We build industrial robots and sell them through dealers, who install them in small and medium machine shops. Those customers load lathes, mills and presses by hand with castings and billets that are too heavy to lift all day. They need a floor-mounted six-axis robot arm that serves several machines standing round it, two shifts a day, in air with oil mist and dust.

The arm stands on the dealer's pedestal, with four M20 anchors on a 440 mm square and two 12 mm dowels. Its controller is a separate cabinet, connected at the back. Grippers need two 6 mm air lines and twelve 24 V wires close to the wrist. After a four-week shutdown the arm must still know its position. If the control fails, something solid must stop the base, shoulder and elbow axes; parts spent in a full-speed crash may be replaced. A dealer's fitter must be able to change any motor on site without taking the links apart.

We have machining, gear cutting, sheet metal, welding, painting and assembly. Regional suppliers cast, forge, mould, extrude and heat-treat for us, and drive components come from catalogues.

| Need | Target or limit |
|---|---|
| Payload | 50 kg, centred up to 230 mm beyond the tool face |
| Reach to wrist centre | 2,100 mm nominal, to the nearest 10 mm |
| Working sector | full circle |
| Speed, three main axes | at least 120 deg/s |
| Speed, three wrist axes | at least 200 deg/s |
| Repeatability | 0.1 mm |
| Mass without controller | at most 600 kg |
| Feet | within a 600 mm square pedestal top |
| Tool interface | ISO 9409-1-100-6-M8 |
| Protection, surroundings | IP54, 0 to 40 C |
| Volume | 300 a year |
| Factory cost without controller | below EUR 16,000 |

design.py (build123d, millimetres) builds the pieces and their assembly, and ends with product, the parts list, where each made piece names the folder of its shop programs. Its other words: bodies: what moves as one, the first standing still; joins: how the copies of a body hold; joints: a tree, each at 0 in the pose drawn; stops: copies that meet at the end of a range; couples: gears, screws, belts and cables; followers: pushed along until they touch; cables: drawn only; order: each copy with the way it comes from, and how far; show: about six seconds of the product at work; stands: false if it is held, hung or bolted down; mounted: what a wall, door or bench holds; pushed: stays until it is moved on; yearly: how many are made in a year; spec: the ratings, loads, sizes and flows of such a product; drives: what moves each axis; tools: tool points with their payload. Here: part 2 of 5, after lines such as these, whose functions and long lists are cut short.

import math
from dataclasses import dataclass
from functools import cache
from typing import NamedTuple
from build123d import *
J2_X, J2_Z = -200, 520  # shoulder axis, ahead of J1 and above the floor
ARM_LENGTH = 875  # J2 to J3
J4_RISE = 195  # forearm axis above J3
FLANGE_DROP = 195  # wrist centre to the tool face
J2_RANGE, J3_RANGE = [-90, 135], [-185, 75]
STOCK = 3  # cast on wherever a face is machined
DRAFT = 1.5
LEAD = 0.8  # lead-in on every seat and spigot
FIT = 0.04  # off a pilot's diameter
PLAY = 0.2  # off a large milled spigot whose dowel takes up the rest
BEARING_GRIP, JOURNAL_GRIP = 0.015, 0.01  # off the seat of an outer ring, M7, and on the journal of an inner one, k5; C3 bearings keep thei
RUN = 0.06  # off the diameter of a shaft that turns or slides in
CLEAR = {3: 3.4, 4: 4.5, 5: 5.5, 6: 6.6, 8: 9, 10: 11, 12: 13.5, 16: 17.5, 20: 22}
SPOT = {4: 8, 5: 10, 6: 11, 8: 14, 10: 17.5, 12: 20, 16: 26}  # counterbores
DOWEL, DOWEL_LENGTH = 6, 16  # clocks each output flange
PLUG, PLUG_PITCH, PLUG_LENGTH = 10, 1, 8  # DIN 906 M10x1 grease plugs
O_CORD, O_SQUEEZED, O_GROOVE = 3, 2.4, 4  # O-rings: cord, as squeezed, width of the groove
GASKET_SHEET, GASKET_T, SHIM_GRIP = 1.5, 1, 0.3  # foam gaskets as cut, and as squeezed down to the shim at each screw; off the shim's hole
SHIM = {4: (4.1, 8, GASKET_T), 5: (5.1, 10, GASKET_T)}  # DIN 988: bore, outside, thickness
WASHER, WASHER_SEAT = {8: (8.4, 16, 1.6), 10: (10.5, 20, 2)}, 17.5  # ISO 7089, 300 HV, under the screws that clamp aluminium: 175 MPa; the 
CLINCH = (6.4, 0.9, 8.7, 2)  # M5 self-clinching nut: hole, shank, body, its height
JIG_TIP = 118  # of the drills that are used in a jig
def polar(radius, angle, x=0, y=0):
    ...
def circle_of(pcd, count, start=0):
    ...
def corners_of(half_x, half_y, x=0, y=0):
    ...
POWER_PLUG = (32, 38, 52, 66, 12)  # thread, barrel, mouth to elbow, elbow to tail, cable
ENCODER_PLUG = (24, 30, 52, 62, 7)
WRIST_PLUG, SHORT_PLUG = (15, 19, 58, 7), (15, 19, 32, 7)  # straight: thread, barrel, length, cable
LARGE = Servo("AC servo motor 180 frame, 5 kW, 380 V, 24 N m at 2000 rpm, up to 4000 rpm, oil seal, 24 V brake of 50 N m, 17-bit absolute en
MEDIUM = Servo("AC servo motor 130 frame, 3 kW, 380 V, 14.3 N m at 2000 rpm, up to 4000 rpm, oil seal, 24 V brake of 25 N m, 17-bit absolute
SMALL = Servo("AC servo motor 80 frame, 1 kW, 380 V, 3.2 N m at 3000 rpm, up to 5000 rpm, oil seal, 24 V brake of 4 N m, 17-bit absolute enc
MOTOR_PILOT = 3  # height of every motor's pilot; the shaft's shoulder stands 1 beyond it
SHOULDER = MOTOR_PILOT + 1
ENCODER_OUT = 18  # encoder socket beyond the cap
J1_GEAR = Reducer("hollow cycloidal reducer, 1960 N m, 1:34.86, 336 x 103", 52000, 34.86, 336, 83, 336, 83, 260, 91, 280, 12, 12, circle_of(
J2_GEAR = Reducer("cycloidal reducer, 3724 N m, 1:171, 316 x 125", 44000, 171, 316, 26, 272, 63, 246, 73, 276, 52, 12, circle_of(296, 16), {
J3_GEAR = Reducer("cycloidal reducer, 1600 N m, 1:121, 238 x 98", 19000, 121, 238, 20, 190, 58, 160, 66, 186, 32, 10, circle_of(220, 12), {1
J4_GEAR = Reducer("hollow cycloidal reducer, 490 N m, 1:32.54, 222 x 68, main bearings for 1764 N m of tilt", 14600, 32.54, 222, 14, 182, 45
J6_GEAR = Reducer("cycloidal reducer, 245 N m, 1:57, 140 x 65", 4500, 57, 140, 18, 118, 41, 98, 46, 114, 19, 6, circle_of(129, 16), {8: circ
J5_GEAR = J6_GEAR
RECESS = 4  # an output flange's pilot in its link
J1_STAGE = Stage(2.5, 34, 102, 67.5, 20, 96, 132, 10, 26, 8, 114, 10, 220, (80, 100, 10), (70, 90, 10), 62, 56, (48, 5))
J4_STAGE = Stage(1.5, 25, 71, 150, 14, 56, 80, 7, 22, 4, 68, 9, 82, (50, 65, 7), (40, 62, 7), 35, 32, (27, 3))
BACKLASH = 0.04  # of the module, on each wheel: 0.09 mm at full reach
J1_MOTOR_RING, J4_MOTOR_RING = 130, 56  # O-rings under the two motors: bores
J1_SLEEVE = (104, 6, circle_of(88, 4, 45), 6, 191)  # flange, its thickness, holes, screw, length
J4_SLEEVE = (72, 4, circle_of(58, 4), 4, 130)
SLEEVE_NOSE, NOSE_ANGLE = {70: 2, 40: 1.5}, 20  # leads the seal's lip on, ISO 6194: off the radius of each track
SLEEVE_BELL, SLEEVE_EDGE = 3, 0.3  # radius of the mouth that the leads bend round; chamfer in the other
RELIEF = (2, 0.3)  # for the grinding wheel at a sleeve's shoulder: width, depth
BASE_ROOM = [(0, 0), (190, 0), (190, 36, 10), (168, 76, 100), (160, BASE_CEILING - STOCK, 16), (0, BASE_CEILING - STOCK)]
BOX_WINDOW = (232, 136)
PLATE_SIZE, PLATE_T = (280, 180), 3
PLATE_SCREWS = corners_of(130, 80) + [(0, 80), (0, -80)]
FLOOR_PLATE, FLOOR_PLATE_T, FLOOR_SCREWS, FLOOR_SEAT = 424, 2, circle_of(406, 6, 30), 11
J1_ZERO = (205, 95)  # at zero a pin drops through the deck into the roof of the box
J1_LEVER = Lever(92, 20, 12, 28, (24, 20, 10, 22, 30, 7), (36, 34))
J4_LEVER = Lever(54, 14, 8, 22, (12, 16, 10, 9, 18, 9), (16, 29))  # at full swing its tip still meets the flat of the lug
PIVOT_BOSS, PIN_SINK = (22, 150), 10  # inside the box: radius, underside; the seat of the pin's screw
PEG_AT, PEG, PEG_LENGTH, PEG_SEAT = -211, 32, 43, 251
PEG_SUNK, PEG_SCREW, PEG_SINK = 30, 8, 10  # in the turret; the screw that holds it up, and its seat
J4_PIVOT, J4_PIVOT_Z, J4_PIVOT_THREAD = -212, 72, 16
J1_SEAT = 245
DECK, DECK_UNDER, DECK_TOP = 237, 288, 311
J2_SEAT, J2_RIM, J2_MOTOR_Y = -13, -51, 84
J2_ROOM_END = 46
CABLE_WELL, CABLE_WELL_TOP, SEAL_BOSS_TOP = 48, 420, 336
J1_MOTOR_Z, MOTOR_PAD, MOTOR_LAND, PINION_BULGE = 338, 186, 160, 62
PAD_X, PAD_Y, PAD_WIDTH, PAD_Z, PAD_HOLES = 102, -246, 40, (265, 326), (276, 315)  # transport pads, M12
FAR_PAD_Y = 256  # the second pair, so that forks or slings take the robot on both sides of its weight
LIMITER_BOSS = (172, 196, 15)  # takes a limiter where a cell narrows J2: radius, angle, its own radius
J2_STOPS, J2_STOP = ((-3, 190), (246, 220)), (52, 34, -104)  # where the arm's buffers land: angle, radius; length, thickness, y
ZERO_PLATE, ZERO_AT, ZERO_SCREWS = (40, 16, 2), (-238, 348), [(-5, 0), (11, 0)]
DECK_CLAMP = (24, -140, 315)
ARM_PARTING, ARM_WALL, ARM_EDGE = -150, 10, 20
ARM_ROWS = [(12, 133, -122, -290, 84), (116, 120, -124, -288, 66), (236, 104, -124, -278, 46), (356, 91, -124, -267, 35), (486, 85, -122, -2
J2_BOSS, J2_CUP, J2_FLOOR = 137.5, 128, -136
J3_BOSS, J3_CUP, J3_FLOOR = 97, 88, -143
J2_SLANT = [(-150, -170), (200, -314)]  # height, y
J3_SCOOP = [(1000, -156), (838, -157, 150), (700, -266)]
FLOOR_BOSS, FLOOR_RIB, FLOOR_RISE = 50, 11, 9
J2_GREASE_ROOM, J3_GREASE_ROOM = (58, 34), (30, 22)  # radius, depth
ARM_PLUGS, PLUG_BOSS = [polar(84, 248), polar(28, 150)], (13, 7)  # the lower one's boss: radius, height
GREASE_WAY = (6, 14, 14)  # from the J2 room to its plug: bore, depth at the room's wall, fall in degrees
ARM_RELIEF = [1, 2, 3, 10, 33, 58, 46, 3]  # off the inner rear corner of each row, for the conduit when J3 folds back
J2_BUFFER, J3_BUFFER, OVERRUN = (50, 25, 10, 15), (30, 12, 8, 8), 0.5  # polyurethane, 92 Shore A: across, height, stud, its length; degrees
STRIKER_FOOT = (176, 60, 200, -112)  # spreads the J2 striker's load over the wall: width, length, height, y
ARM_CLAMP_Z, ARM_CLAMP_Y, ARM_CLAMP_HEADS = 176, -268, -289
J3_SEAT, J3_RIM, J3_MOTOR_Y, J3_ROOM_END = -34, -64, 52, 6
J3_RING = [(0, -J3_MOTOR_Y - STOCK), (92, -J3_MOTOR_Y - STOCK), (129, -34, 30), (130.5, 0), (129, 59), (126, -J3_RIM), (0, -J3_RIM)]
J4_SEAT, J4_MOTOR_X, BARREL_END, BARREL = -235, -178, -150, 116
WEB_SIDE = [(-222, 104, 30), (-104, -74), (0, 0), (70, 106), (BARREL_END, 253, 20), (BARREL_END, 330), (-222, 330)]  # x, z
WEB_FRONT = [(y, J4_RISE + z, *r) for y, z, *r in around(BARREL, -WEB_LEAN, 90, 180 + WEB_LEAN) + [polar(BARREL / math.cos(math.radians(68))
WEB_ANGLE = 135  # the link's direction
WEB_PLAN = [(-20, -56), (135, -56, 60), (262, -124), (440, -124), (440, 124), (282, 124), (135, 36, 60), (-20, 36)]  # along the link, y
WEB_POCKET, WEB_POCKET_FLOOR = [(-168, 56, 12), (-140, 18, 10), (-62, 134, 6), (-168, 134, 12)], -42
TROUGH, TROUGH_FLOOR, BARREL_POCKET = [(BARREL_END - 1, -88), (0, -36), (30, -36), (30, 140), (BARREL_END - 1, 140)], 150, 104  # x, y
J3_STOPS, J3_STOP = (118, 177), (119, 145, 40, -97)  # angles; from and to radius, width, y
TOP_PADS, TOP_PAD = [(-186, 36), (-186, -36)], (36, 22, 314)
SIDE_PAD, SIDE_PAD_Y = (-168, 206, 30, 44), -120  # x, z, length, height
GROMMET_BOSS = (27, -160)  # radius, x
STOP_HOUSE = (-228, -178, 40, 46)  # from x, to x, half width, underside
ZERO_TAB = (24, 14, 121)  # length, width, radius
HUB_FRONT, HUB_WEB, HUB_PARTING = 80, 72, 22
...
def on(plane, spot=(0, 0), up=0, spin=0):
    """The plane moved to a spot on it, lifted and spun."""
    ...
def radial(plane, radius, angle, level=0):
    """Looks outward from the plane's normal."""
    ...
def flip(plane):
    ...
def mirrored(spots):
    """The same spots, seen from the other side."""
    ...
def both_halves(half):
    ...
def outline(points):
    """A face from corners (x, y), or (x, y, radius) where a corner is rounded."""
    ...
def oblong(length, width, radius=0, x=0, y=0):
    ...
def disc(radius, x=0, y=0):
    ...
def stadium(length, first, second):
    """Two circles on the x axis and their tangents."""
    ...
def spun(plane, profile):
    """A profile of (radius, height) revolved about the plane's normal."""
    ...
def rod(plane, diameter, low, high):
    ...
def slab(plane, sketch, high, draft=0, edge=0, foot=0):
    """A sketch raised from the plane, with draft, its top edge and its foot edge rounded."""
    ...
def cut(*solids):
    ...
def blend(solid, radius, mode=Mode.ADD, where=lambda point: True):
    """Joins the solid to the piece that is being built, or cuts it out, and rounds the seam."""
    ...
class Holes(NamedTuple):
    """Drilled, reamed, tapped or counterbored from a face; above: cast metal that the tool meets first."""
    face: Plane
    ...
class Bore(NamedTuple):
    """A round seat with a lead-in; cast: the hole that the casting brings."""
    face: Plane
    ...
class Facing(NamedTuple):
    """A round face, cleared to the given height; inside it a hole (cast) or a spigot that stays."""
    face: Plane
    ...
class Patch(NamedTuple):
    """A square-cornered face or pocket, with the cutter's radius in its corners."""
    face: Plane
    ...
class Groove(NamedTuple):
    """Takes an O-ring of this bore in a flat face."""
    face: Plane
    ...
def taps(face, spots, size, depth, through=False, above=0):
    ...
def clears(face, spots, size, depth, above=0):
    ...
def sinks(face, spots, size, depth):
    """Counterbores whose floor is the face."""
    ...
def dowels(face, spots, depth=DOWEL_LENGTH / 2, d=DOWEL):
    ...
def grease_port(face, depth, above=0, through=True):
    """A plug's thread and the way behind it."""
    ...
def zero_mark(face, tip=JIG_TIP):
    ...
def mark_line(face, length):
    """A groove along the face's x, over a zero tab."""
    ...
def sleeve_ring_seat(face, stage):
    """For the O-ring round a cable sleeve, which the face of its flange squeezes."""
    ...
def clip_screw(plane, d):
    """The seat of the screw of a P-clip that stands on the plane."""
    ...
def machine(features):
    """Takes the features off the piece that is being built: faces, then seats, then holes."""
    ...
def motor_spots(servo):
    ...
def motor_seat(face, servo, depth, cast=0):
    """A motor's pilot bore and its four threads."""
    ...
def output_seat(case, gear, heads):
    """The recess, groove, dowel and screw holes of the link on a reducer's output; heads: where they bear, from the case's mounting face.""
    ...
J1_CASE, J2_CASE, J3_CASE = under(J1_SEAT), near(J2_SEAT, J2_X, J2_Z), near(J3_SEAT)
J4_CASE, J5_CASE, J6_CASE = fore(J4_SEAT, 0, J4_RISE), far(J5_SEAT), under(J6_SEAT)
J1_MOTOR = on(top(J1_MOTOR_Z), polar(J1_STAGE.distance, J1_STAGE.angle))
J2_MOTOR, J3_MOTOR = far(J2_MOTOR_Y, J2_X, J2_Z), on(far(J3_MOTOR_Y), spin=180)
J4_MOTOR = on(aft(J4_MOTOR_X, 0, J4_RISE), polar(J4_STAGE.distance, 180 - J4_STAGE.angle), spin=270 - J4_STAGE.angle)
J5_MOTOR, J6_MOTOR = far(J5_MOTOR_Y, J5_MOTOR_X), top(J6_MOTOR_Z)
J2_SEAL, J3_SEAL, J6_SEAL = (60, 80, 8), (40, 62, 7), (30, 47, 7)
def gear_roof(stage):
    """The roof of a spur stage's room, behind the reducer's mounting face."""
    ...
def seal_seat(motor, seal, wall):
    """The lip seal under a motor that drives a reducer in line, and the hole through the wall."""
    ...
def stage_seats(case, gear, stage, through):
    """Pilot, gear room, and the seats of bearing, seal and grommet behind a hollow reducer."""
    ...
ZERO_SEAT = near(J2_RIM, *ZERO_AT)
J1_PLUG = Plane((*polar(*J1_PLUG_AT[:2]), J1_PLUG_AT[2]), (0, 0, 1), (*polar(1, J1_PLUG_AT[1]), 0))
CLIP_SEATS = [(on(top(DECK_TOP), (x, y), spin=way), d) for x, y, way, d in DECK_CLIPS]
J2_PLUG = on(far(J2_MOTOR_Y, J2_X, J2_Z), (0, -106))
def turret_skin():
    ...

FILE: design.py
@cache
def turret_rooms():
    """The J1 gear room, and the J2 reducer's."""
    room, roof = J1_STAGE.module * (J1_STAGE.gear_teeth + 2) / 2 + 4 - STOCK, J1_SEAT + gear_roof(J1_STAGE) - STOCK
    sleeve, flange, pilot, hub = J1_STAGE.seal[0] / 2 - 2, J2_GEAR.od / 2 - 1, J2_GEAR.pilot / 2 - STOCK, J2_SEAL[0] / 2 - 1
    return [spun(top(0), [(0, J1_SEAT - 10), (room, J1_SEAT - 10), (room, roof, 4), (sleeve, roof), (sleeve, SEAL_BOSS_TOP + 2), (0, SEAL_BOSS_TOP + 2)]),
            spun(near(0, J2_X, J2_Z), [(0, -J2_MOTOR_Y - 10), (hub, -J2_MOTOR_Y - 10), (hub, -J2_ROOM_END), (pilot, -J2_ROOM_END, 4), (pilot, -J2_SEAT + STOCK), (flange, -J2_SEAT + STOCK, 3), (flange, 120), (0, 120)]),
            slab(on(J1_MOTOR, up=J1_SEAT + 8 - J1_MOTOR_Z), disc(50), J1_MOTOR_Z - J1_SEAT, 0, 0, 6)]


def turret_features():
    radius, angle, _ = LIMITER_BOSS
    rim, clamp = near(J2_RIM, J2_X, J2_Z), top(DECK_CLAMP[2], *DECK_CLAMP[:2])
    return [Facing(J1_CASE, 350, 260), Facing(flip(on(J1_MOTOR, up=J1_SEAT - J1_MOTOR_Z)), 2 * PINION_BULGE + 12), *stage_seats(J1_CASE, J1_GEAR, J1_STAGE, SEAL_BOSS_TOP - J1_SEAT),
            Patch(under(PEG_SEAT, PEG_AT + 3), 70, 76), Bore(under(PEG_SEAT, PEG_AT), PEG, PEG_SUNK), taps(under(PEG_SEAT + PEG_SUNK), [(PEG_AT, 0)], PEG_SCREW, 19),
            Patch(J1_MOTOR, MOTOR_LAND + 2, MOTOR_LAND + 2), *motor_seat(J1_MOTOR, LARGE, 21, 100), Groove(J1_MOTOR, J1_MOTOR_RING),
            taps(top(DECK_TOP), [tuple(clip_screw(*seat).origin)[:2] for seat in CLIP_SEATS], 5, 10), Holes(top(DECK_TOP), [J1_ZERO], DOWEL, DECK_TOP - DECK_UNDER, "ream"),
            Patch(clamp, SADDLE_SPAN + 34, SADDLE_WIDTH + 22), taps(clamp, saddle_spots(), 5, 11),
            Bore(rim, J2_GEAR.od + 4, J2_SEAT - J2_RIM, J2_GEAR.pilot - 2 * STOCK, 0, 50), Bore(J2_CASE, J2_GEAR.pilot, 30, J2_GEAR.pilot - 2 * STOCK), taps(J2_CASE, J2_GEAR.case_spots, 12, 22),
            taps(rim, [polar(radius, angle)], 12, 18), Patch(ZERO_SEAT, ZERO_PLATE[0] + 12, ZERO_PLATE[1] + 8, 2), taps(ZERO_SEAT, ZERO_SCREWS, 6, 11),
            *(Patch(near(PAD_Y, x, sum(PAD_Z) / 2), PAD_WIDTH + 12, PAD_Z[1] - PAD_Z[0] + 12) for x in (PAD_X, -PAD_X)), taps(near(PAD_Y), [(x, z) for x in (PAD_X, -PAD_X) for z in PAD_HOLES], 12, 20),
            *(Patch(far(FAR_PAD_Y, x, sum(PAD_Z) / 2), PAD_WIDTH + 12, PAD_Z[1] - PAD_Z[0] + 12) for x in (PAD_X, -PAD_X)), taps(far(FAR_PAD_Y), [(x, -z) for x in (PAD_X, -PAD_X) for z in PAD_HOLES], 12, 20),
            Facing(J2_MOTOR, 320, 58), *motor_seat(J2_MOTOR, LARGE, 21, 58), *seal_seat(J2_MOTOR, J2_SEAL, J2_MOTOR_Y - J2_ROOM_END),
            grease_port(J2_PLUG, J2_MOTOR_Y - J2_ROOM_END + 1), grease_port(J1_PLUG, 42, 2)]


@cache
def make_turret():
    with BuildPart() as turret:
        add(turret_skin())
        cut(*turret_rooms())
        machine(turret_features())
    return turret.part


ARM_J2, ARM_J3 = near(J2_SEAT), near(J3_SEAT, 0, ARM_LENGTH)  # the two reducers' cases, seen from the arm
ARM_CLAMP = far(ARM_CLAMP_Y, 0, ARM_CLAMP_Z)
ARM_PLUG = on(near(J2_FLOOR), ARM_PLUGS[0], PLUG_BOSS[1])


def arm_section(height, half, inner, outer, corner, relief, wall=0):
    """A box with round corners, widest on the parting."""
    lean = math.tan(math.radians(DRAFT))

    def side(off):
        slope = math.atan2(off, inner - ARM_PARTING)
        return [(half - off - wall * math.tan(math.pi / 4 - slope / 2), inner - wall, ARM_EDGE - wall), (half - wall, ARM_PARTING - wall * math.tan(slope / 2)), (half - wall - lean * (ARM_PARTING - outer - wall), outer + wall, corner - wall * 0.8)]

    return top(height) * outline(side(relief) + [(-x, *rest) for x, *rest in side(ARM_RELIEF[0])[::-1]])


class Striker(NamedTuple):
    """A lug on the arm's inner face, with a buffer on each flank that meets a stop just beyond the axis' range."""
    height: float  # of the axis
    ways: tuple  # in which the two stops then lie
    radii: tuple  # of the buffers
    beside: float  # from a stop's line to the buffer's seat
    length: float
    root: float  # y
    top: float
    buffer_y: float

    def flanks(self):
        return zip(self.ways, self.radii, (self.beside, -self.beside))

    def solid(self):
        first, second = ([(*polar(beside, way + 90, *polar(radius + off * self.length / 2, way)), 5) for off in (-1, 1)] for way, radius, beside in self.flanks())
        return slab(far(self.root, 0, self.height), outline(mirrored(first + second[::-1])), self.top - self.root, DRAFT, 2)

    def seats(self):
        seats, lean = [], math.radians(DRAFT)
        for way, radius, beside in self.flanks():
            (x, z), (out_x, out_z) = polar(beside + math.copysign((self.buffer_y - self.root) * math.tan(lean), beside), way + 90, *polar(radius, way)), polar(math.copysign(math.cos(lean), beside), way - 90)
            seats.append(Plane((x, self.buffer_y, self.height + z), z_dir=(out_x, math.sin(lean), out_z)))
        return seats


J2_STRIKER = Striker(0, (J2_STOPS[0][0] - J2_RANGE[0] + OVERRUN, J2_STOPS[1][0] - J2_RANGE[1] - OVERRUN), (J2_STOPS[0][1], J2_STOPS[1][1]), J2_BUFFER[1], J2_BUFFER[0] + 10, -127, -55, -80)
J3_STRIKER = Striker(ARM_LENGTH, (J3_STOPS[1] + J3_RANGE[1] + OVERRUN, J3_STOPS[0] + J3_RANGE[0] - OVERRUN), (134, 134), J3_STOP[2] / 2 + J3_BUFFER[1], 44, -123, -67, -82)
BUFFERS = (("J2", J2_STRIKER, J2_BUFFER), ("J3", J3_STRIKER, J3_BUFFER))


def arm_boss(plane, radius, face):
    lean = math.tan(math.radians(DRAFT - 0.3))
    return spun(plane, [(0, face), (radius - lean * (-ARM_PARTING - face), face), (radius, -ARM_PARTING), (radius - lean * 160, 160 - ARM_PARTING), (0, 160 - ARM_PARTING)])


def arm_end(line, wall=0):
    return slab(aft(-200), outline([(y + wall, z, *r) for z, y, *r in line] + [(-400, line[-1][0]), (-400, line[0][0])]), 400)


@cache
def upper_arm_skin():
    with BuildPart() as arm:
        loft([arm_section(*row, relief) for row, relief in zip(ARM_ROWS, ARM_RELIEF)])
        blend(arm_boss(near(0), J2_BOSS, -J2_SEAT + J2_GEAR.output_at - RECESS - STOCK), 20, where=lambda p: p.Y > ARM_PARTING - 10)
        add(arm_boss(near(0, 0, ARM_LENGTH), J3_BOSS, -J3_SEAT + J3_GEAR.output_at - RECESS - STOCK))
        width, length, height, y = STRIKER_FOOT
        add(slab(far(J2_STRIKER.root - 3, 0, height), oblong(width, length, 10), y - J2_STRIKER.root + 3, 10, 3))
        add(slab(on(far(J3_STRIKER.root, 0, ARM_LENGTH), spin=-sum(J3_STRIKER.ways) / 2 - 180), oblong(40, 16, 0, J3_BOSS + 10), 22, DRAFT))  # ties the J3 striker to the boss
        add([J2_STRIKER.solid(), J3_STRIKER.solid()])
        for line in (J2_SLANT, J3_SCOOP):  # both ends are cut away on the outside
            cut(arm_end(line))
        for x, _ in saddle_spots():
            add(slab(near(ARM_CLAMP_HEADS + 12, x, ARM_CLAMP_Z), disc(8), 12 + 2, 5))
    return arm.part


def arm_cup(plane, radius, floor):
    return spun(plane, [(0, floor), (radius, floor, 4), (radius - (330 - floor) * math.tan(math.radians(DRAFT - 0.3)), 330), (0, 330)])


@cache
def upper_arm_rooms():
    with BuildPart() as room:
        loft([arm_section(*row, relief, ARM_WALL) for row, relief in zip(ARM_ROWS, ARM_RELIEF)])
        cut(rod(near(0), 2 * J2_CUP + 8, 0, 2 - J2_FLOOR + 3), rod(near(0, 0, ARM_LENGTH), 2 * J3_CUP + 8, 0, STOCK - J3_FLOOR + 1))
        cut(slab(aft(-200), outline([(-400, -20), (-100, -20), (-100, 70), (-400, 70)]), 400), arm_end(J2_SLANT, ARM_WALL / 2))
        cut(slab(flip(ARM_CLAMP), oblong(SADDLE_SPAN + 24, SADDLE_WIDTH + 12, 6), 30))  # seat of the inner saddle
        add(arm_cup(near(0), J2_CUP, 2 - J2_FLOOR))
        add(arm_cup(near(0, 0, ARM_LENGTH), J3_CUP, STOCK - J3_FLOOR))
        floor = near(J2_FLOOR)
        cut(slab(floor, disc(FLOOR_BOSS + 2), FLOOR_RISE + 2, 10, 3))
        cut(slab(on(floor, ARM_PLUGS[0]), disc(PLUG_BOSS[0]), PLUG_BOSS[1], 10, 2))
        for angle in (30, 150, 270):
            cut(slab(on(floor, spin=angle), oblong(100, FLOOR_RIB + 3, 0, 90), FLOOR_RISE + 1, 10, 3))
        add(slab(floor.offset(FLOOR_RISE - 1), disc(FLOOR_BOSS - FLOOR_RIB), 6))
    return room.part


def upper_arm_pockets():
    """Grease rooms over the two reducers."""
    return [slab(case.offset(gear.output_at - RECESS - STOCK - 1), disc(radius), depth + RECESS + STOCK + 1, 5, 6) for case, gear, (radius, depth) in ((ARM_J2, J2_GEAR, J2_GREASE_ROOM), (ARM_J3, J3_GEAR, J3_GREASE_ROOM))]


def grease_way():
    """Drilled aslant from the J2 grease room to the plug's hole."""
    (bore, depth, fall), wall, plug = GREASE_WAY, J2_GREASE_ROOM[0] - 2, Vector(*ARM_PLUGS[0])
    start = ARM_J2.from_local_coords((*tuple(plug.normalized() * wall)[:2], J2_GEAR.output_at + depth))
    end = ARM_J2.from_local_coords((*ARM_PLUGS[0], J2_GEAR.output_at + depth + (plug.length - wall) * math.tan(math.radians(fall))))
    return Holes(Plane(start, z_dir=start - end), [(0, 0)], bore, (end - start).length, through=False, above=2, tip=JIG_TIP)


def upper_arm_features():
    lower, upper = near(J2_FLOOR), near(J3_FLOOR, 0, ARM_LENGTH)
    return [Facing(flip(ARM_J2.offset(J2_GEAR.output_at - RECESS)), 284, 110), *output_seat(ARM_J2, J2_GEAR, J2_SEAT - J2_FLOOR),
            Facing(flip(ARM_J3.offset(J3_GEAR.output_at - RECESS)), 202, 60), *output_seat(ARM_J3, J3_GEAR, J3_SEAT - J3_FLOOR),
            *(sinks(lower, spots, size, 3) for size, spots in J2_GEAR.output_spots.items()), Facing(upper, 2 * J3_CUP - 14),
            taps(upper, BRACKET_SCREWS, 6, 11), grease_port(ARM_PLUG, 35 + PLUG_BOSS[1], 0, False), grease_way(), grease_port(on(upper, ARM_PLUGS[1]), 30, 0, False),
            *(taps(seat, [(0, 0)], buffer[2], buffer[3] + 1) for _, striker, buffer in BUFFERS for seat in striker.seats()),
            zero_mark(radial(ARM_J2, J2_BOSS - 1.3, math.degrees(math.atan2(ZERO_AT[1] - J2_Z, ZERO_AT[0] - ZERO_PLATE[0] / 2 - J2_X)), J2_GEAR.output_at + 3)), zero_mark(radial(ARM_J3, J3_BOSS - 1, 0, J3_GEAR.output_at + 3)),
            Patch(near(ARM_CLAMP_HEADS, 0, ARM_CLAMP_Z), SADDLE_SPAN + 28, 24), clears(near(ARM_CLAMP_HEADS, 0, ARM_CLAMP_Z), saddle_spots(), 5, ARM_CLAMP_Y - ARM_CLAMP_HEADS + 1)]


@cache
def make_upper_arm():
    with BuildPart() as arm:
        add(upper_arm_skin())
        cut(upper_arm_rooms(), *upper_arm_pockets())
        machine(upper_arm_features())
    return arm.part


J4_AXIS = aft(0, 0, J4_RISE)
J3_PLUG = on(far(J3_MOTOR_Y), (0, 78))
J4_PLUG = on(aft(J4_MOTOR_X + STOCK, 0, J4_RISE), (-44, 20))
J4_RING_SEAT = Groove(J4_MOTOR.offset(-SHOULDER), J4_MOTOR_RING, O_SQUEEZED + MOTOR_PILOT - SHOULDER)  # the motor's pilot presses on it
J4_PIVOT_SEAT = under(J4_PIVOT_Z, J4_PIVOT)
ELBOW_SIDE = near(SIDE_PAD_Y)


@cache
def elbow_housing_skin():
    link = Plane((0, 0, 0), (polar(1, WEB_ANGLE)[0], 0, polar(1, WEB_ANGLE)[1]), (-polar(1, WEB_ANGLE)[1], 0, polar(1, WEB_ANGLE)[0]))
    with BuildPart() as elbow:
        add(slab(near(200), outline(WEB_SIDE), 400))
        add(slab(link.offset(-300), outline(WEB_PLAN), 600), mode=Mode.INTERSECT)
        blend(slab(aft(-300), outline(WEB_FRONT), 600), 60, Mode.INTERSECT, lambda p: abs(p.Y) > 100 and p.X > -220 and 110 < p.Z < 225)
        slopes = [face for face in faces() if abs(face.normal_at().Y) < 0.01 and abs(face.normal_at().Z) > 0.3 and face.center().Z > 0 and face.area > 9000 and face.geom_type == GeomType.PLANE]
        fillet([edge for face in slopes for edge in face.edges() if abs((edge % 0.5).Y) < 0.9 and edge.length > 50], 10)
        add(spun(near(0), J3_RING))
        add(spun(J4_AXIS, [(0, J4_SEAT - STOCK), (BARREL + 0.4, J4_SEAT - STOCK), (BARREL - 0.4, -170), (0, -170)]))
        inner, outer, width, y = J3_STOP
        for angle in J3_STOPS:
            add(slab(on(near(-50), spin=angle), oblong(outer - inner, width, 5, (outer + inner) / 2), -50 - y, 3, 2))
        length, width, high = TOP_PAD
        for x, y in TOP_PADS:
            add(slab(top(J4_RISE + 100, x, y), oblong(length, width, 4), high + 2 - J4_RISE - 100))
        x, z, length, high = SIDE_PAD
        add(slab(near(-100, x, z), oblong(length, high, 5), -100 - SIDE_PAD_Y + 2, DRAFT))
        front, back, half, low = STOP_HOUSE
        add(slab(under(J4_RISE - 96, (front + back) / 2), oblong(back - front, 2 * half, 4), J4_RISE - 96 - low, 0, 3))
        length, width, radius = ZERO_TAB
        add(slab(near(-110, J4_SEAT - STOCK + length / 2, J4_RISE), oblong(length, width), radius - 110, 0, 1.5) - mark_line(near(-radius, J4_SEAT, J4_RISE), length))
    return elbow.part


@cache
def elbow_housing_rooms():
    flange, pilot, hub = J3_GEAR.od / 2 - 2, J3_GEAR.pilot / 2 - STOCK, J3_SEAL[0] / 2 - 1
    room, roof, sleeve = J4_STAGE.module * (J4_STAGE.gear_teeth + 2) / 2 + 4 - STOCK, J4_SEAT + gear_roof(J4_STAGE) - STOCK, J4_STAGE.seal[0] / 2 - 2
    with BuildPart() as trough:  # shelters the J4 motor and the conduit
        add(rod(J4_AXIS, 2 * BARREL_POCKET, J4_MOTOR_X + STOCK, BARREL_END + 1) & slab(top(TROUGH_FLOOR), oblong(600, 300, 0, 0, -70), 200))
        add(slab(J4_MOTOR.offset(STOCK), oblong(SMALL.flange + 12, SMALL.flange + 40, 10, 0, -14), 160))
        add(slab(top(TROUGH_FLOOR), outline(TROUGH), 200))
        cut(slab(J4_AXIS.offset(J4_MOTOR_X), disc(GROMMET_BOSS[0]), GROMMET_BOSS[1] - J4_MOTOR_X))
    seat, step = J4_GEAR.pilot / 2 - STOCK, J4_SEAT + J4_GEAR.rear + 1 - STOCK
    return [spun(near(0), [(0, -J3_MOTOR_Y - 10), (hub, -J3_MOTOR_Y - 10), (hub, -J3_ROOM_END), (pilot, -J3_ROOM_END, 3), (pilot, -J3_SEAT + STOCK), (flange, -J3_SEAT + STOCK, 3), (flange, 100), (0, 100)]),
            spun(J4_AXIS, [(0, J4_SEAT - 10), (seat, J4_SEAT - 10), (seat, step, 3), (room, step, 3), (room, roof, 4), (sleeve, roof), (sleeve, GROMMET_BOSS[1] + 7), (0, GROMMET_BOSS[1] + 7)]),
            trough.part, slab(near(120), outline(WEB_POCKET), 120 - WEB_POCKET_FLOOR, 0, 6)]

def elbow_housing_features():
    length, width, high = TOP_PAD
    x, z, side_length, side_high = SIDE_PAD
    pin, _, pin_screw, seated, _, _ = J4_LEVER.pin
    return [Bore(near(J3_RIM), J3_GEAR.od + 2, J3_SEAT - J3_RIM, J3_GEAR.pilot - 2 * STOCK, 0, 30), Bore(J3_CASE, J3_GEAR.pilot, 22, J3_GEAR.pilot - 2 * STOCK), taps(J3_CASE, J3_GEAR.case_spots, 10, 18),
            Patch(on(ELBOW_SIDE, (x, z)), side_length + 10, side_high + 10), taps(ELBOW_SIDE, ELBOW_BRACKET_SCREWS, 6, 10),
            Facing(J3_MOTOR, 204, 38), *motor_seat(J3_MOTOR, MEDIUM, 16, 38), *seal_seat(J3_MOTOR, J3_SEAL, J3_MOTOR_Y - J3_ROOM_END), grease_port(J3_PLUG, J3_MOTOR_Y - J3_ROOM_END + 1),
            Facing(J4_CASE, 2 * BARREL + 16, 100), *stage_seats(J4_CASE, J4_GEAR, J4_STAGE, GROMMET_BOSS[1] - J4_SEAT), zero_mark(radial(J3_CASE, J3_RING[4][0], 0, 20), 140),
            Patch(J4_MOTOR, SMALL.flange + 6, SMALL.flange + 6, STOCK + 1, 6), *motor_seat(J4_MOTOR, SMALL, 10), Bore(J4_MOTOR.offset(-MOTOR_PILOT - 1), 50, 43, 0, 0), J4_RING_SEAT, grease_port(J4_PLUG, 24),
            Patch(on(J4_PIVOT_SEAT, (-8, 0)), 52, 2 * J4_LEVER.block[1], J4_PIVOT_Z - STOP_HOUSE[3] + 1),
            Holes(J4_PIVOT_SEAT, [(0, 0)], pin, seated, "spot", False), taps(J4_PIVOT_SEAT.offset(-seated), [(0, 0)], pin_screw, J4_PIVOT_THREAD + 2, above=seated),
            *(Patch(top(high, x, y), length + 10, width + 10) for x, y in TOP_PADS), taps(top(high), [(x + off, y) for x, y in TOP_PADS for off in (-9, 9)], 6, 8)]


@cache
def make_elbow_housing():
    with BuildPart() as elbow:
        add(elbow_housing_skin())
        cut(*elbow_housing_rooms())
        machine(elbow_housing_features())
    return elbow.part


HUB_CASE = fore(0)
HUB_PLUG = radial(HUB_CASE, *HUB_PLUG_AT)


@cache
def forearm_hub_skin():
    with BuildPart() as hub:
        add(spun(HUB_CASE, HUB_SHAPE))
        cut(slab(flip(HUB_CASE.offset(HUB_FRONT + STOCK + 1)), disc(HUB_POCKET / 2 - STOCK), HUB_FRONT + 1 - HUB_WEB, 3, 3))
        length, width, radius = LUG
        for plane in (HUB_CASE.offset(HUB_PARTING), on(flip(HUB_CASE.offset(HUB_PARTING)), spin=180)):  # the lug of the J4 stop
            add(slab(plane, outline([(-width / 2 - 3, 111), (width / 2 + 3, 111), (width / 2, radius, 6), (-width / 2, radius, 6)]), length / 2, 4, 3))
        length, width, radius = ZERO_TAB
        add(slab(flip(HUB_CASE.offset(HUB_PARTING + 1)), oblong(radius - 112, width, 1.5, (radius + 112) / 2), HUB_PARTING - 1, DRAFT) - mark_line(near(0.3 - radius), 2 * length))
    return hub.part


def forearm_hub_features():
    front, web = HUB_CASE.offset(HUB_FRONT), HUB_CASE.offset(HUB_WEB)
    (_, _, spots, screw, _), (skirt, start, end), (gallery, deep) = J4_SLEEVE, HUB_SKIRT, HUB_GALLERY
    floor = flip(HUB_CASE.offset(J4_GEAR.output_at))
    return [Bore(flip(HUB_CASE.offset(start)), skirt, end - start, 0, 0), *output_seat(HUB_CASE, J4_GEAR, HUB_WEB), Bore(floor, gallery, deep, 0, 0), Bore(floor.offset(-deep), J4_STAGE.seal[0], HUB_WEB - J4_GEAR.output_at - deep + STOCK + 1, 0, 0),
            grease_port(HUB_PLUG, PLUG_LENGTH + 7, 1, False)._replace(tip=JIG_TIP), Holes(HUB_PLUG, [(0, 0)], HUB_WAY, HUB_PLUG_AT[0] - gallery / 2 + 1, through=False, above=1, tip=JIG_TIP),
            Facing(front, 222, HUB_POCKET - 2 * STOCK), Bore(front, HUB_POCKET, HUB_FRONT - HUB_WEB), taps(front, FOREARM_SCREWS, 8, 18), dowels(front, [FOREARM_DOWEL]), taps(web, spots, screw, 9),
            sleeve_ring_seat(web, J4_STAGE), Groove(front, HUB_RING)]


@cache
def make_forearm_hub():
    with BuildPart() as hub:
        add(forearm_hub_skin())
        machine(forearm_hub_features())
    return hub.part


FOREARM_ROOT = aft(FOREARM_END)
J5_PLUG = under(J5_PLUG_AT[1], PORT_X, J5_PLUG_AT[0])
LEAD_SEAT = far(LEAD_SOCKET_AT[1], LEAD_SOCKET_AT[0])


def cover_outline(inset=0):
    return stadium(COVER_LENGTH, COVER_FRONT - inset, COVER_REAR - inset)


def cover_spots():
    half, slope = COVER_LAND / 2, (COVER_FRONT - COVER_REAR) / COVER_LENGTH
    return [(half - COVER_FRONT, 0), (COVER_LENGTH + COVER_REAR - half, 0)] + [(x, side * (COVER_FRONT - half - slope * x)) for x in COVER_SCREW_X for side in (1, -1)]


def forearm_section(x, high, back, half, depth):
    """A round tube that flows into the flat side for the cover's tail and the service plate."""
    def point(angle):
        y, z = polar(1, angle)
        side = ((y / (depth if y < 0 else back / 2)) ** 8 + (z / half) ** 8) ** (-1 / 8)
        tube = 1 / math.hypot(y / (back if y > 0 else high), z / high)
        return polar((tube**16 + side**16) ** (1 / 16), angle)

    upper, lean = [point(angle) for angle in SECTION_ANGLES], math.tan(math.radians(DRAFT))
    halves = [Edge.make_spline([Vector(*p) for p in points], [Vector(-lean, way) * high, Vector(-lean, -way) * -upper[-1][0]], parameters=[math.radians(angle) for angle in SECTION_ANGLES], scale=False) for way, points in ((1, upper), (-1, mirrored(upper)))]
    return aft(x) * Face(Wire(halves))


@cache
def forearm_skin():
    flange = FOREARM_END - FOREARM_FLANGE_T
    with BuildPart() as forearm:
        add(slab(near(BEAM_INNER), cover_outline(-1), BEAM_INNER - COVER_SEAT + STOCK, 0, 0, 16))
        blend(spun(near(0), [(0, -J5_RIM), (J5_HOUSING, -J5_RIM, 3), (J5_HOUSING, 118, 14), (COVER_FRONT - 2, 134), (0, 134)]), 12, where=lambda p: p.Y > BEAM_INNER - 17)
        loft([forearm_section(*row) for row in FOREARM_ROWS])
        x, y, leg = FOREARM_ROWS[0][0] + 0.5, BEAM_INNER - 0.5, BEAM_BLEND + 10
        add(slab(top(-BEAM_BLEND_HALF), outline([(x - leg, y - 15), (x + leg, y - 15), (x + leg, y + leg), (x, y + leg, 8), (x, y, BEAM_BLEND), (x - leg, y)]), 2 * BEAM_BLEND_HALF, 0, 5, 5))
        spigot, end = HUB_POCKET / 2 + STOCK, FOREARM_END + STOCK
        add(spun(aft(0), [(0, flange - 34), (76, flange - 34), (86, flange - STOCK, 16), (FOREARM_FLANGE / 2, flange - STOCK), (FOREARM_FLANGE / 2, end), (spigot, end), (spigot, end + FOREARM_SPIGOT), (0, end + FOREARM_SPIGOT)]))
        add(slab(near(-112), outline(SERVICE_PLATE), -112 - SERVICE_SEAT + STOCK))
        x, radius, high = FOREARM_BOSS
        for plane in (top(60, x), under(-60, x)):
            add(slab(plane, disc(radius + 1), high + 1 - 60, 5))
        add(slab(LEAD_SEAT.offset(-12), disc(14), 12 + 2))
    return forearm.part


@cache
def forearm_rooms():
    flange, pilot = J5_GEAR.od / 2 + 1.5 - STOCK, J5_GEAR.pilot / 2 - STOCK
    with BuildPart() as room:
        wall, last = FOREARM_WALL, FOREARM_ROWS[-2][0]
        loft([forearm_section(max(x, 168), high - wall, back - wall, half - wall, min(depth, -BELT_FLOOR) - wall) for x, high, back, half, depth in FOREARM_ROWS[1:-1]])
        add(rod(aft(0), FOREARM_MOUTH, last - 2, FOREARM_END + 20))
        add(slab(near(-10, J5_MOTOR_X), oblong(SMALL.flange + 2 * MOTOR_SLIDE + 2, SMALL.flange + 4, 8), 110))  # the way in for the J5 motor
        add(slab(near(-90), outline(SERVICE_WINDOW), 50))
        belt = slab(near(BELT_FLOOR), cover_outline(COVER_LAND), 40) - rod(near(0), 2 * J5_HOUSING - 20, 0, -J5_WALL + 12) - rod(near(0), J5_BEARING[1] + 16, 0, -COVER_SEAT + STOCK)
        add(belt - [slab(near(-100, J5_MOTOR_X + x, z), disc(8), -100 - J5_MOTOR_Y + 2) for x, z in MOTOR_PLATE_SCREWS])
        x, radius, high = FOREARM_BOSS
        cut(*(slab(plane, disc(radius - 5), 24, 0, 3) for plane in (under(high, x), top(-high, x))), slab(far(BELT_FLOOR, J5_MOTOR_X + MOTOR_PLATE_SCREWS[2][0]), disc(7), 14))  # metal behind three threads
        x, length, high = BEAM_POCKET
        add(slab(near(BEAM_POCKET_FLOOR, x), oblong(length, high, 10), 40, 0, 0, 5))
    return [room.part, spun(near(0), [(0, 20), (flange, 20), (flange, -J5_SEAT - STOCK, 3), (pilot, -J5_SEAT - STOCK), (pilot, -J5_WALL - STOCK, 3), (0, -J5_WALL - STOCK)])]


def screw_pockets():
    """Milled from four sides; the cutter's flank makes each washer's seat."""
    length, corner = SCREW_POCKET
    middle, spots = aft(FOREARM_END - FOREARM_FLANGE_T - length / 2), [polar(FOREARM_PCD / 2, off) for off in FOREARM_SPREAD]
    return [Patch(on(radial(middle, out - WASHER_SEAT / 2, angle), (0, side)), length, WASHER_SEAT + 2 * corner, 30, corner) for angle in FOREARM_GROUPS for out, side in spots]


def forearm_features():
    x, radius, high = FOREARM_BOSS
    ledge, hub = near(J5_MOTOR_Y, J5_MOTOR_X), near(COVER_SEAT)
    return [Facing(FOREARM_ROOT, FOREARM_FLANGE + 12, FOREARM_MOUTH, FOREARM_SPIGOT + STOCK + 1, (HUB_POCKET - PLAY, FOREARM_SPIGOT)), clears(FOREARM_ROOT, [(-a, b) for a, b in FOREARM_SCREWS], 8, FOREARM_FLANGE_T + STOCK + 0.5),
            dowels(FOREARM_ROOT, [(-FOREARM_DOWEL[0], FOREARM_DOWEL[1])]), *screw_pockets(), zero_mark(under(-J5_HOUSING, 0, J5_RIM - 8), 140),
            Bore(far(J5_RIM), J5_GEAR.od + 3, J5_RIM - J5_SEAT, J5_GEAR.pilot - 2 * STOCK), Bore(J5_CASE, J5_GEAR.pilot, J5_SEAT - J5_WALL), taps(J5_CASE, J5_GEAR.case_spots, 6, 14),
            Patch(near(COVER_SEAT, 105), 384, 166), taps(near(COVER_SEAT), cover_spots(), 4, 9), Bore(hub, J5_BEARING[1] - BEARING_GRIP, J5_BEARING[2]), Bore(hub.offset(-J5_BEARING[2]), J5_SEAL[1], J5_SEAL[2] + 1, 0, LEAD / 2), taps(hub, BEARING_SCREWS, 3, 6.5),
            *(Facing(on(ledge, spot), 20) for spot in MOTOR_PLATE_SCREWS), taps(ledge, MOTOR_PLATE_SCREWS, 5, 9.5),
            Patch(near(SERVICE_SEAT, 371), 140, 88), taps(near(SERVICE_SEAT), SERVICE_SCREWS, 4, 9), Facing(J5_PLUG, 16, 0, 10), grease_port(J5_PLUG, 39, 0, False),
            Facing(LEAD_SEAT, 34), Holes(LEAD_SEAT, [(0, 0)], LEAD_SOCKET[0], 13, "tap", True, 0, LEAD_SOCKET[1]), *(taps(plane, [(0, 0)], 8, 14) for plane in (top(high + 1, x), under(-high - 1, x)))]


@cache
def make_forearm():
    with BuildPart() as forearm:
        add(forearm_skin())
        cut(*forearm_rooms())
        machine(forearm_features())
    return forearm.part


COVER_FACE = near(COVER_SEAT - GASKET_T)


@cache
def side_cover_skin():
    high = COVER_SEAT - GASKET_T - COVER_TOP
    with BuildPart() as cover:
        loft([COVER_FACE.offset(up) * cover_outline(inset) for up, inset in ((-STOCK, 0), (COVER_FOOT, 0.5), (high - 9, COVER_LAND / 2), (high, COVER_SLOPE))], ruled=True)
        fillet(faces().sort_by(Axis.Y)[0].edges(), 6)
        cut(slab(COVER_FACE.offset(-STOCK), cover_outline(COVER_LAND), high + STOCK - COVER_WALL - 1, 8, 5))
    return cover.part


def side_cover_features():
    seat = COVER_FACE.offset(COVER_FOOT + 5)
    return [Patch(on(flip(COVER_FACE), (106, 0)), 380, 164), clears(flip(COVER_FACE), mirrored(cover_spots()), 4, COVER_FOOT + 6), sinks(seat, cover_spots(), 4, 18)]


@cache
def make_side_cover():
    with BuildPart() as cover:
        add(side_cover_skin())
        machine(side_cover_features())
    return cover.part


J5_OUTLET, J6_PLUG = top(WRIST_DISC, 0, J5_OUTLET_Y), far(69, PORT_X, J6_PLUG_Z)


@cache
def wrist_body_skin():
    output = -J5_SEAT - J5_GEAR.output_at
    with BuildPart() as wrist:
        add(spun(top(0), WRIST_BARREL))
        cut(slab(aft(-80), outline(WRIST_FLAT), 160))
        add(slab(near(-50, 0, -96), oblong(12, 20, 2), 22, DRAFT, 1))  # zero mark
        back, rim, end = 0.5 - WRIST_NECK_Y, WRIST_DISC - 0.5, output + RECESS + 1
        add(slab(near(WRIST_DISC_Y), outline(WRIST_NECK), end) & spun(near(0), [(0, 0), (2 * rim, 0), (2 * rim, back), (rim, back, WRIST_NECK_BLEND), (rim, end), (0, end)]))
        add(slab(near(WRIST_DISC_Y), disc(WRIST_DISC + 0.5), output + RECESS + STOCK + WRIST_DISC_Y, DRAFT))
        inner, outer = WRIST_GUSSET_X
        for x in (inner, -outer):
            add(slab(aft(x), outline(WRIST_GUSSET), outer - inner, 0, 2, 2))
    return wrist.part


@cache
def wrist_body_rooms():
    pilot, hub, seal, floor = J6_GEAR.pilot / 2 - STOCK, J6_SEAL[0] / 2 - 1, J6_SEAL[1] / 2 - 2, J6_MOTOR_Z - J6_SEAL[2] - MOTOR_PILOT
    return [spun(top(0), [(0, J6_SEAT - 10), (pilot, J6_SEAT - 10), (pilot, J6_ROOM_END - STOCK, 3), (hub, J6_ROOM_END - STOCK), (hub, floor), (seal, floor), (seal, J6_MOTOR_Z - 1), (30, J6_MOTOR_Z - 1), (30, WRIST_RIM), (0, WRIST_RIM)]),
            slab(top(J6_MOTOR_Z + STOCK), oblong(MOTOR_POCKET + 2, MOTOR_POCKET + 2, 8), WRIST_RIM - J6_MOTOR_Z + 2)]


def wrist_body_features():
    inside, case = far(WRIST_DISC_Y), far(J5_SEAT)
    return [Facing(flip(case.offset(J5_GEAR.output_at - RECESS)), 2 * WRIST_DISC + 8), *output_seat(case, J5_GEAR, WRIST_DISC_Y - OUTPUT_SINK - J5_SEAT),
            Bore(flip(case.offset(J5_GEAR.output_at)), *J5_GALLERY, 0, 0), grease_port(J5_OUTLET, WRIST_DISC - J5_GALLERY[0] / 2 + 3, 1, False), zero_mark(aft(WRIST_BARREL[1][0], 0, J6_SEAT + 6)),
            Holes(inside.offset(1), J5_GEAR.output_spots[8], WASHER_SEAT, OUTPUT_SINK + 1, "spot", False, WRIST_SINK_ABOVE), taps(inside, mirrored(GUARD_SCREWS), 4, 8),
            Facing(J6_CASE, 152, 104), Bore(J6_CASE, J6_GEAR.pilot, J6_ROOM_END - J6_SEAT), taps(J6_CASE, J6_GEAR.case_spots, 6, 14), grease_port(J6_PLUG, 27, 2, False), taps(top(WRIST_RIM), [(0, WRIST_POST_Y)], WRIST_POST[0], WRIST_POST[2] + 1.5),
            Patch(J6_MOTOR, MOTOR_POCKET, MOTOR_POCKET, corner=25), Holes(J6_MOTOR.offset(STOCK + 1), corners_of(MOTOR_POCKET / 2 - 10.5, MOTOR_POCKET / 2 - 10.5), 20, STOCK + 1, "spot", False),
            Bore(J6_MOTOR, SMALL.pilot, SHOULDER, lead=0, fits=True), taps(J6_MOTOR, motor_spots(SMALL), SMALL.screw, 10), *seal_seat(J6_MOTOR, J6_SEAL, J6_MOTOR_Z - J6_ROOM_END)]


@cache
def make_wrist_body():
    with BuildPart() as wrist:
        add(wrist_body_skin())
        cut(*wrist_body_rooms())
        machine(wrist_body_features())
    return wrist.part


def saddle_spots():
    return [(SADDLE_SPAN / 2, 0), (-SADDLE_SPAN / 2, 0)]


# ================================================================ turned, milled and cut pieces
def keyway_top(key, shaft):
    return shaft / 2 + key[1] - key[3] + 0.3


def keyway(key, shaft, low, high):
    """A hub's keyway to DIN 6885, toward +x."""
    return slab(top(low), oblong(keyway_top(key, shaft), key[0], 0, keyway_top(key, shaft) / 2), high - low)


def key_seat(key, shaft, middle):
    """The plane of a key's underside on a shaft along z."""
    return Plane((shaft / 2 - key[3], 0, middle), (0, 0, 1), (1, 0, 0))


def key_outline(key, tight=0):
    return oblong(key[2], key[0] - tight, (key[0] - tight) / 2)


def toothed(module, teeth):
    """A spur wheel, 20 degrees, with a tooth on +x."""
    pitch, pressure = module * teeth / 2, math.radians(20)
    base, root, tip = pitch * math.cos(pressure), pitch - 1.25 * module, pitch + module

    def half(r):
        roll = math.acos(min(base / r, 1))
        return math.degrees((math.pi / 2 - BACKLASH) / teeth + math.tan(pressure) - pressure - math.tan(roll) + roll)

    form = root + 0.35 * module
    flank = [(root, half(form) + math.degrees(0.22 * module / root)), (form, half(form)), ((form + tip) / 2, half((form + tip) / 2)), (tip, half(tip))]
    edges = []
    for k in range(teeth):
        rise, fall = ([polar(r, 360 * k / teeth + side * a) for r, a in flank] for side in (-1, 1))
        edges += [Edge.make_line(*rise[:2]), Edge.make_three_point_arc(*rise[1:]), Edge.make_line(rise[3], fall[3]), Edge.make_three_point_arc(*fall[:0:-1]), Edge.make_line(fall[1], fall[0]),
                  Edge.make_line(fall[0], polar(root, 360 * (k + 1) / teeth - flank[0][1]))]
    return Face(Wire(edges))


def pinion_length(servo):
    return servo.shaft_length + 1 - SHOULDER


def pinion(stage, servo):
    length, bore = pinion_length(servo), servo.shaft / 2
    with BuildPart() as part:
        extrude(toothed(stage.module, stage.pinion_teeth), stage.width + 2)
        Cylinder(stage.hub / 2, length, align=(Align.CENTER, Align.CENTER, Align.MIN))
        cut(spun(top(0), [(0, 0), (bore, 0), (bore, length - LEAD), (bore + LEAD, length), (0, length)]), keyway(servo.key, servo.shaft, 0, length))
    return part.part


def gear_holes(stage):
    return clears(top(stage.web), circle_of(stage.pcd, 6), stage.screw, stage.web)


def spur_gear(stage):
    bore = stage.spigot / 2
    with BuildPart() as part:
        extrude(toothed(stage.module, stage.gear_teeth), stage.width)
        cut(spun(top(0), [(0, 0), (bore + LEAD, 0), (bore, LEAD), (bore, stage.web), (stage.dish / 2, stage.web), (stage.dish / 2, stage.width), (0, stage.width)]))
        machine([gear_holes(stage)])
    return part.part


@cache
def make_j1_pinion():
    return pinion(J1_STAGE, LARGE)


@cache
def make_j4_pinion():
    return pinion(J4_STAGE, SMALL)


@cache
def make_j1_gear():
    return spur_gear(J1_STAGE)


@cache
def make_j4_gear():
    return spur_gear(J4_STAGE)


def end_washer(stage, servo):
    with BuildPart() as washer:
        with BuildSketch():
            Circle(stage.washer[0] / 2)
            Circle(CLEAR[servo.end_screw] / 2, mode=Mode.SUBTRACT)
        extrude(amount=stage.washer[1])
    return washer.part


@cache
def make_large_end_washer():
    return end_washer(J1_STAGE, LARGE)


@cache
def make_small_end_washer():
    return end_washer(J4_STAGE, SMALL)


def sleeve_holes(sizes):
    _, t, spots, screw, _ = sizes
    return clears(under(-t), spots, screw, t)


def sleeve_nose(stage):
    """Off the radius, and its length."""
    off = SLEEVE_NOSE[stage.seal[0]]
    return off, round(off / math.tan(math.radians(NOSE_ANGLE)), 1)


def sleeve(stage, sizes):
    """Keeps the harness from the gears; its far end runs in a lip seal."""
    flange, t, _, _, length = sizes
    inner, outer = stage.sleeve_bore / 2, (stage.seal[0] - FIT) / 2
    off, nose = sleeve_nose(stage)
    with BuildPart() as part:
        add(spun(top(0), [(inner, -t, SLEEVE_BELL), (flange / 2, -t), (flange / 2, 0), (outer - RELIEF[1], 0), (outer - RELIEF[1], RELIEF[0]), (outer, RELIEF[0]), (outer, length - nose), (outer - off, length), (inner + SLEEVE_EDGE, length), (inner, length - SLEEVE_EDGE)]))
        machine([sleeve_holes(sizes)])
    return part.part


@cache
def make_j1_sleeve():
    return sleeve(J1_STAGE, J1_SLEEVE)


@cache
def make_j4_sleeve():
    return sleeve(J4_STAGE, J4_SLEEVE)


FLANGE_WEB = FLANGE_DROP + J6_SEAT - J6_GEAR.output_at
MARK_SEAT, FLANGE_PLUG = aft(FLANGE / 2 - 0.5, 0, FLANGE_MARK), under(FLANGE_RECESS[1])


def tool_flange_features():
    face, spots = under(0), J6_GEAR.output_spots[8]
    return [clears(face, spots, 8, FLANGE_WEB), sinks(face.offset(-FLANGE_SINK), spots, 8, FLANGE_SINK), taps(face, circle_of(FLANGE_PCD, 6, 45), 8, 14),
            dowels(face, [polar(FLANGE_PCD / 2, 15)], 10, FLANGE_PIN), dowels(top(FLANGE_WEB), mirrored([J6_GEAR.dowel])), sinks(MARK_SEAT, [(0, 0)], 5, 2), taps(MARK_SEAT, [(0, 0)], 5, 7),
            Groove(top(FLANGE_WEB), J6_GEAR.face_ring), grease_port(FLANGE_PLUG, FLANGE_WEB - FLANGE_RECESS[1])]


@cache
def make_tool_flange():
    (recess, depth), r, pilot, high = FLANGE_RECESS, FLANGE / 2, J6_GEAR.output / 2, FLANGE_WEB + RECESS
    with BuildPart() as flange:
        add(spun(top(0), [(0, depth), (recess / 2, depth), (recess / 2, LEAD), (recess / 2 + LEAD, 0), (r - 1, 0), (r, 1), (r, high - 1), (r - 1, high), (pilot + LEAD, high), (pilot, high - LEAD), (pilot, FLANGE_WEB), (0, FLANGE_WEB)]))
        machine(tool_flange_features())
    return flange.part


@cache
def make_stop_peg():
    """It stands whole in the turret's bore . It is left soft, so that a crash bends it, and is then renewed."""
    r, hole, seat, high = (PEG - FIT) / 2, CLEAR[PEG_SCREW] / 2, SPOT[PEG_SCREW] / 2, PEG_LENGTH + PEG_SUNK
    with BuildPart() as peg:
        add(spun(top(0), [(seat, 0), (r - 1, 0), (r, 1), (r, high - LEAD), (r - LEAD, high), (hole, high), (hole, PEG_SINK), (seat, PEG_SINK)]))
    return peg.part


@cache
def make_j1_stop_pin():
    """The lever's pivot. It stands on the floor of a bore in the base, which takes the blow; its screw only holds it down."""
    d, length, screw, seated, head, high = J1_LEVER.pin
    r, end = (d - RUN) / 2, length + high
    with BuildPart() as pin:
        add(spun(top(0), [(CLEAR[screw] / 2, -seated), (r - LEAD, -seated), (r, LEAD - seated), (r, length), (head / 2, length), (head / 2, end - 1), (head / 2 - 1, end), (SPOT[screw] / 2, end), (SPOT[screw] / 2, end - PIN_SINK), (CLEAR[screw] / 2, end - PIN_SINK)]))
    return pin.part


def lever_holes(lever):
    pin, length, _, _, head, _ = lever.pin
    return [Holes(top(lever.t), [(0, 0)], pin, lever.t, "ream"), Holes(top(lever.t), [(0, 0)], head + 2, lever.t - length + 0.3, "spot", False)]


def stop_lever(lever):
    with BuildPart() as part:
        extrude(stadium(lever.length, lever.hub, lever.tip), lever.t)
        machine(lever_holes(lever))
    return part.part


def lever_swing(lever):
    """Degrees until the lever's flank meets its block."""
    ahead, side = lever.block
    return math.degrees(math.atan2(side, ahead) + math.asin((lever.hub - lever.tip) / lever.length) - math.asin(lever.hub / math.hypot(ahead, side)))


@cache
def make_j1_stop_lever():
    return stop_lever(J1_LEVER)


@cache
def make_j4_stop_lever():
    return stop_lever(J4_LEVER)


def plate(shape, t, holes=(), windows=(), threads=()):
    """A flat piece: holes are (spots, diameter), threads are Holes."""
    with BuildPart() as part:
        with BuildSketch():
            add(shape)
            for spots, d in holes:
                with Locations(*spots):
                    Circle(d / 2, mode=Mode.SUBTRACT)
            for window in windows:
                add(window, mode=Mode.SUBTRACT)
        extrude(amount=t)
        machine(threads)
    return part.part


def socket_spots(socket):
    (length, width, _), (x, y) = socket
    return corners_of(length / 2 - SOCKET_SCREW_IN[0], width / 2 - SOCKET_SCREW_IN[1], x, y)


AIR_HOLE = AIR_THREAD + 0.3
SOCKET_STUDS, COVER_STUDS = socket_spots(POWER_SOCKET) + socket_spots(SIGNAL_SOCKET), [(HATCH_AT[0] + x, HATCH_AT[1] + y) for x, y in HATCH_STUDS]
BOARD_STUDS = [(y, x) for x, y in BOARD_HOLES]


@cache
def make_connector_plate():
    """All that it carries stands on clinched studs, so that no screw hole passes the gaskets."""
    windows = [oblong(length - SOCKET_CUTOUT[0], width - SOCKET_CUTOUT[1], 3, *at) for (length, width, _), at in (POWER_SOCKET, SIGNAL_SOCKET)]
    return plate(oblong(*PLATE_SIZE, 8), PLATE_T, [(PLATE_SCREWS, CLEAR[5]), (SOCKET_STUDS + COVER_STUDS, 4), (EARTH_STUDS, 5), (BASE_AIR, AIR_HOLE)], [*windows, oblong(*HATCH_WINDOW, 3, *HATCH_AT)])


@cache
def make_battery_cover():
    """Carries the backup board; the plate with the power socket stays shut while the cells are changed, one at a time."""
    return plate(oblong(*HATCH, 6), PLATE_T, [(HATCH_STUDS, CLEAR[4]), (BOARD_STUDS, 3)])


def gasket(shape, window, spots, size):
    """Self-adhesive closed-cell NBR foam; each hole grips a shim."""
    return plate(shape, GASKET_SHEET, [(spots, SHIM[size][1] - SHIM_GRIP)], [window])


@cache
def make_battery_gasket():
    return gasket(oblong(*HATCH, 6), oblong(*HATCH_WINDOW, 3), HATCH_STUDS, 4)


@cache
def make_connector_gasket():
    return gasket(oblong(*PLATE_SIZE, 8), oblong(*BOX_WINDOW, 8), PLATE_SCREWS, 5)


@cache
def make_floor_plate():
    return plate(disc(FLOOR_PLATE / 2), FLOOR_PLATE_T, [(FLOOR_SCREWS, CLEAR[5])])


@cache
def make_floor_gasket():
    return gasket(disc(FLOOR_PLATE / 2), disc(BASE_ROOM[1][0] + 2), FLOOR_SCREWS, 5)


def from_socket(points):
    """Places on the forearm's side, from the user socket."""
    return [(x - SERVICE_SOCKET[0], y, *rest) for x, y, *rest in points]


@cache
def make_service_plate():
    return plate(outline(from_socket(SERVICE_PLATE)), PLATE_T, [(from_socket(SERVICE_SCREWS), CLEAR[4]), ([(0, 0)], USER_BORE), (USER_STUDS, 3), (from_socket(SERVICE_AIR), AIR_HOLE)])


@cache
def make_service_gasket():
    return gasket(outline(from_socket(SERVICE_PLATE)), outline(from_socket(SERVICE_WINDOW)), from_socket(SERVICE_SCREWS), 4)

@cache
def make_cover_gasket():
    return gasket(cover_outline(), cover_outline(COVER_LAND), cover_spots(), 4)


def motor_plate_threads():
    return [taps(top(MOTOR_PLATE_T), motor_spots(SMALL), SMALL.screw, MOTOR_PLATE_T, True)]


@cache
def make_motor_plate():
    """Slides in its slots to tension the J5 belt, and leads the motor's heat into the forearm."""
    slots = [oblong(MOTOR_SLOT + 2 * MOTOR_SLIDE, MOTOR_SLOT, MOTOR_SLOT / 2, *spot) for spot in MOTOR_PLATE_SCREWS]
    return plate(outline(MOTOR_PLATE), MOTOR_PLATE_T, [([(0, 0)], SMALL.pilot + 0.4)], slots, motor_plate_threads())


@cache
def make_wrist_guard():
    """Shields the open side of the J5 housing and its seal."""
    half, high = GUARD_NOTCH
    shape = disc(GUARD) - oblong(3 * GUARD, GUARD, 0, 0, GUARD_LOW - GUARD / 2) - oblong(2 * half, GUARD, 4, 0, high - GUARD / 2)
    return plate(shape, GUARD_T, [(GUARD_SCREWS, CLEAR[4])])


@cache
def make_zero_plate():
    length, width, t = ZERO_PLATE
    return plate(outline([(-length / 2, 0), (8 - length / 2, -width / 2, 2), (length / 2, -width / 2, 2), (length / 2, width / 2, 2), (8 - length / 2, width / 2, 2)]), t, [(ZERO_SCREWS, CLEAR[6])])


def from_clamp(points):
    return [(x - ELBOW_CLAMP[0], y - ELBOW_CLAMP[1], *rest) for x, y, *rest in points]


def elbow_bracket_threads():
    return [taps(top(ELBOW_BRACKET_T), circle_of(SADDLE_SPAN, 2, ELBOW_CLAMP_TILT + 90), 5, ELBOW_BRACKET_T, True)]


@cache
def make_elbow_bracket():
    return plate(outline(from_clamp(ELBOW_BRACKET)), ELBOW_BRACKET_T, [(from_clamp(ELBOW_BRACKET_SCREWS), CLEAR[6])], (), elbow_bracket_threads())


BRACKET_RISE = J3_FLOOR - BRACKET_DECK
BRACKET_HOLES = [(x, y) for y in BRACKET_SADDLES for x, _ in saddle_spots()]


@cache
def make_arm_bracket():
    (width, start, riser), t, r = BRACKET_FOOT, BRACKET_T, BRACKET_BEND
    side = [(start, 0), (start, t), (riser, t, r), (riser, BRACKET_RISE, r + t), (BRACKET_END, BRACKET_RISE), (BRACKET_END, BRACKET_RISE - t), (riser - t, BRACKET_RISE - t, r), (riser - t, 0, r + t)]
    with BuildPart() as bracket:
        extrude(aft(-width / 2) * outline(side), width)
        machine([clears(top(t), BRACKET_SCREWS, 6, t), Holes(top(BRACKET_RISE), BRACKET_HOLES, CLINCH[0], t)])
    return bracket.part


@cache
def make_backup_board():
    """Keeps the encoders' turn counts while the controller is off."""
    return plate(oblong(*BOARD, 3), BOARD_T, [(BOARD_HOLES, 3.2), (HOLDER_HOLES, 2.6)])


# ================================================================ bought pieces
class Inside(NamedTuple):
    """A servo motor's inner sizes."""
    room: float  # radius
    journal: float  # radius
    bearing: float  # width
    front: float  # end of the front shield
    wall: float  # start of the rear shield


def servo_inside(servo):
    journal = (servo.shaft + 5) / 2
    return Inside(round(0.43 * servo.body), journal, round(0.8 * journal), round(0.8 * journal) + 4, round(0.66 * servo.length))


def servo_sockets(servo):
    """Each socket's shoulder, with its plug."""
    if servo.end_plug:
        return [(top(servo.length + servo.cap_length), servo.end_plug)]
    if not servo.power_at:
        return [(aft(servo.power_out, 0, servo.length + servo.cap_length - 10), WRIST_PLUG)]
    return [(aft(servo.power_out, 0, servo.power_at), POWER_PLUG), (aft(servo.cap / 2 + ENCODER_OUT, 0, servo.length + servo.cap_length / 2), ENCODER_PLUG)]


def octagon(half, bevel, radius):
    return outline([(*corner, radius) for corner in both_halves([(half, half - bevel), (half - bevel, half), (bevel - half, half), (-half, half - bevel)])])
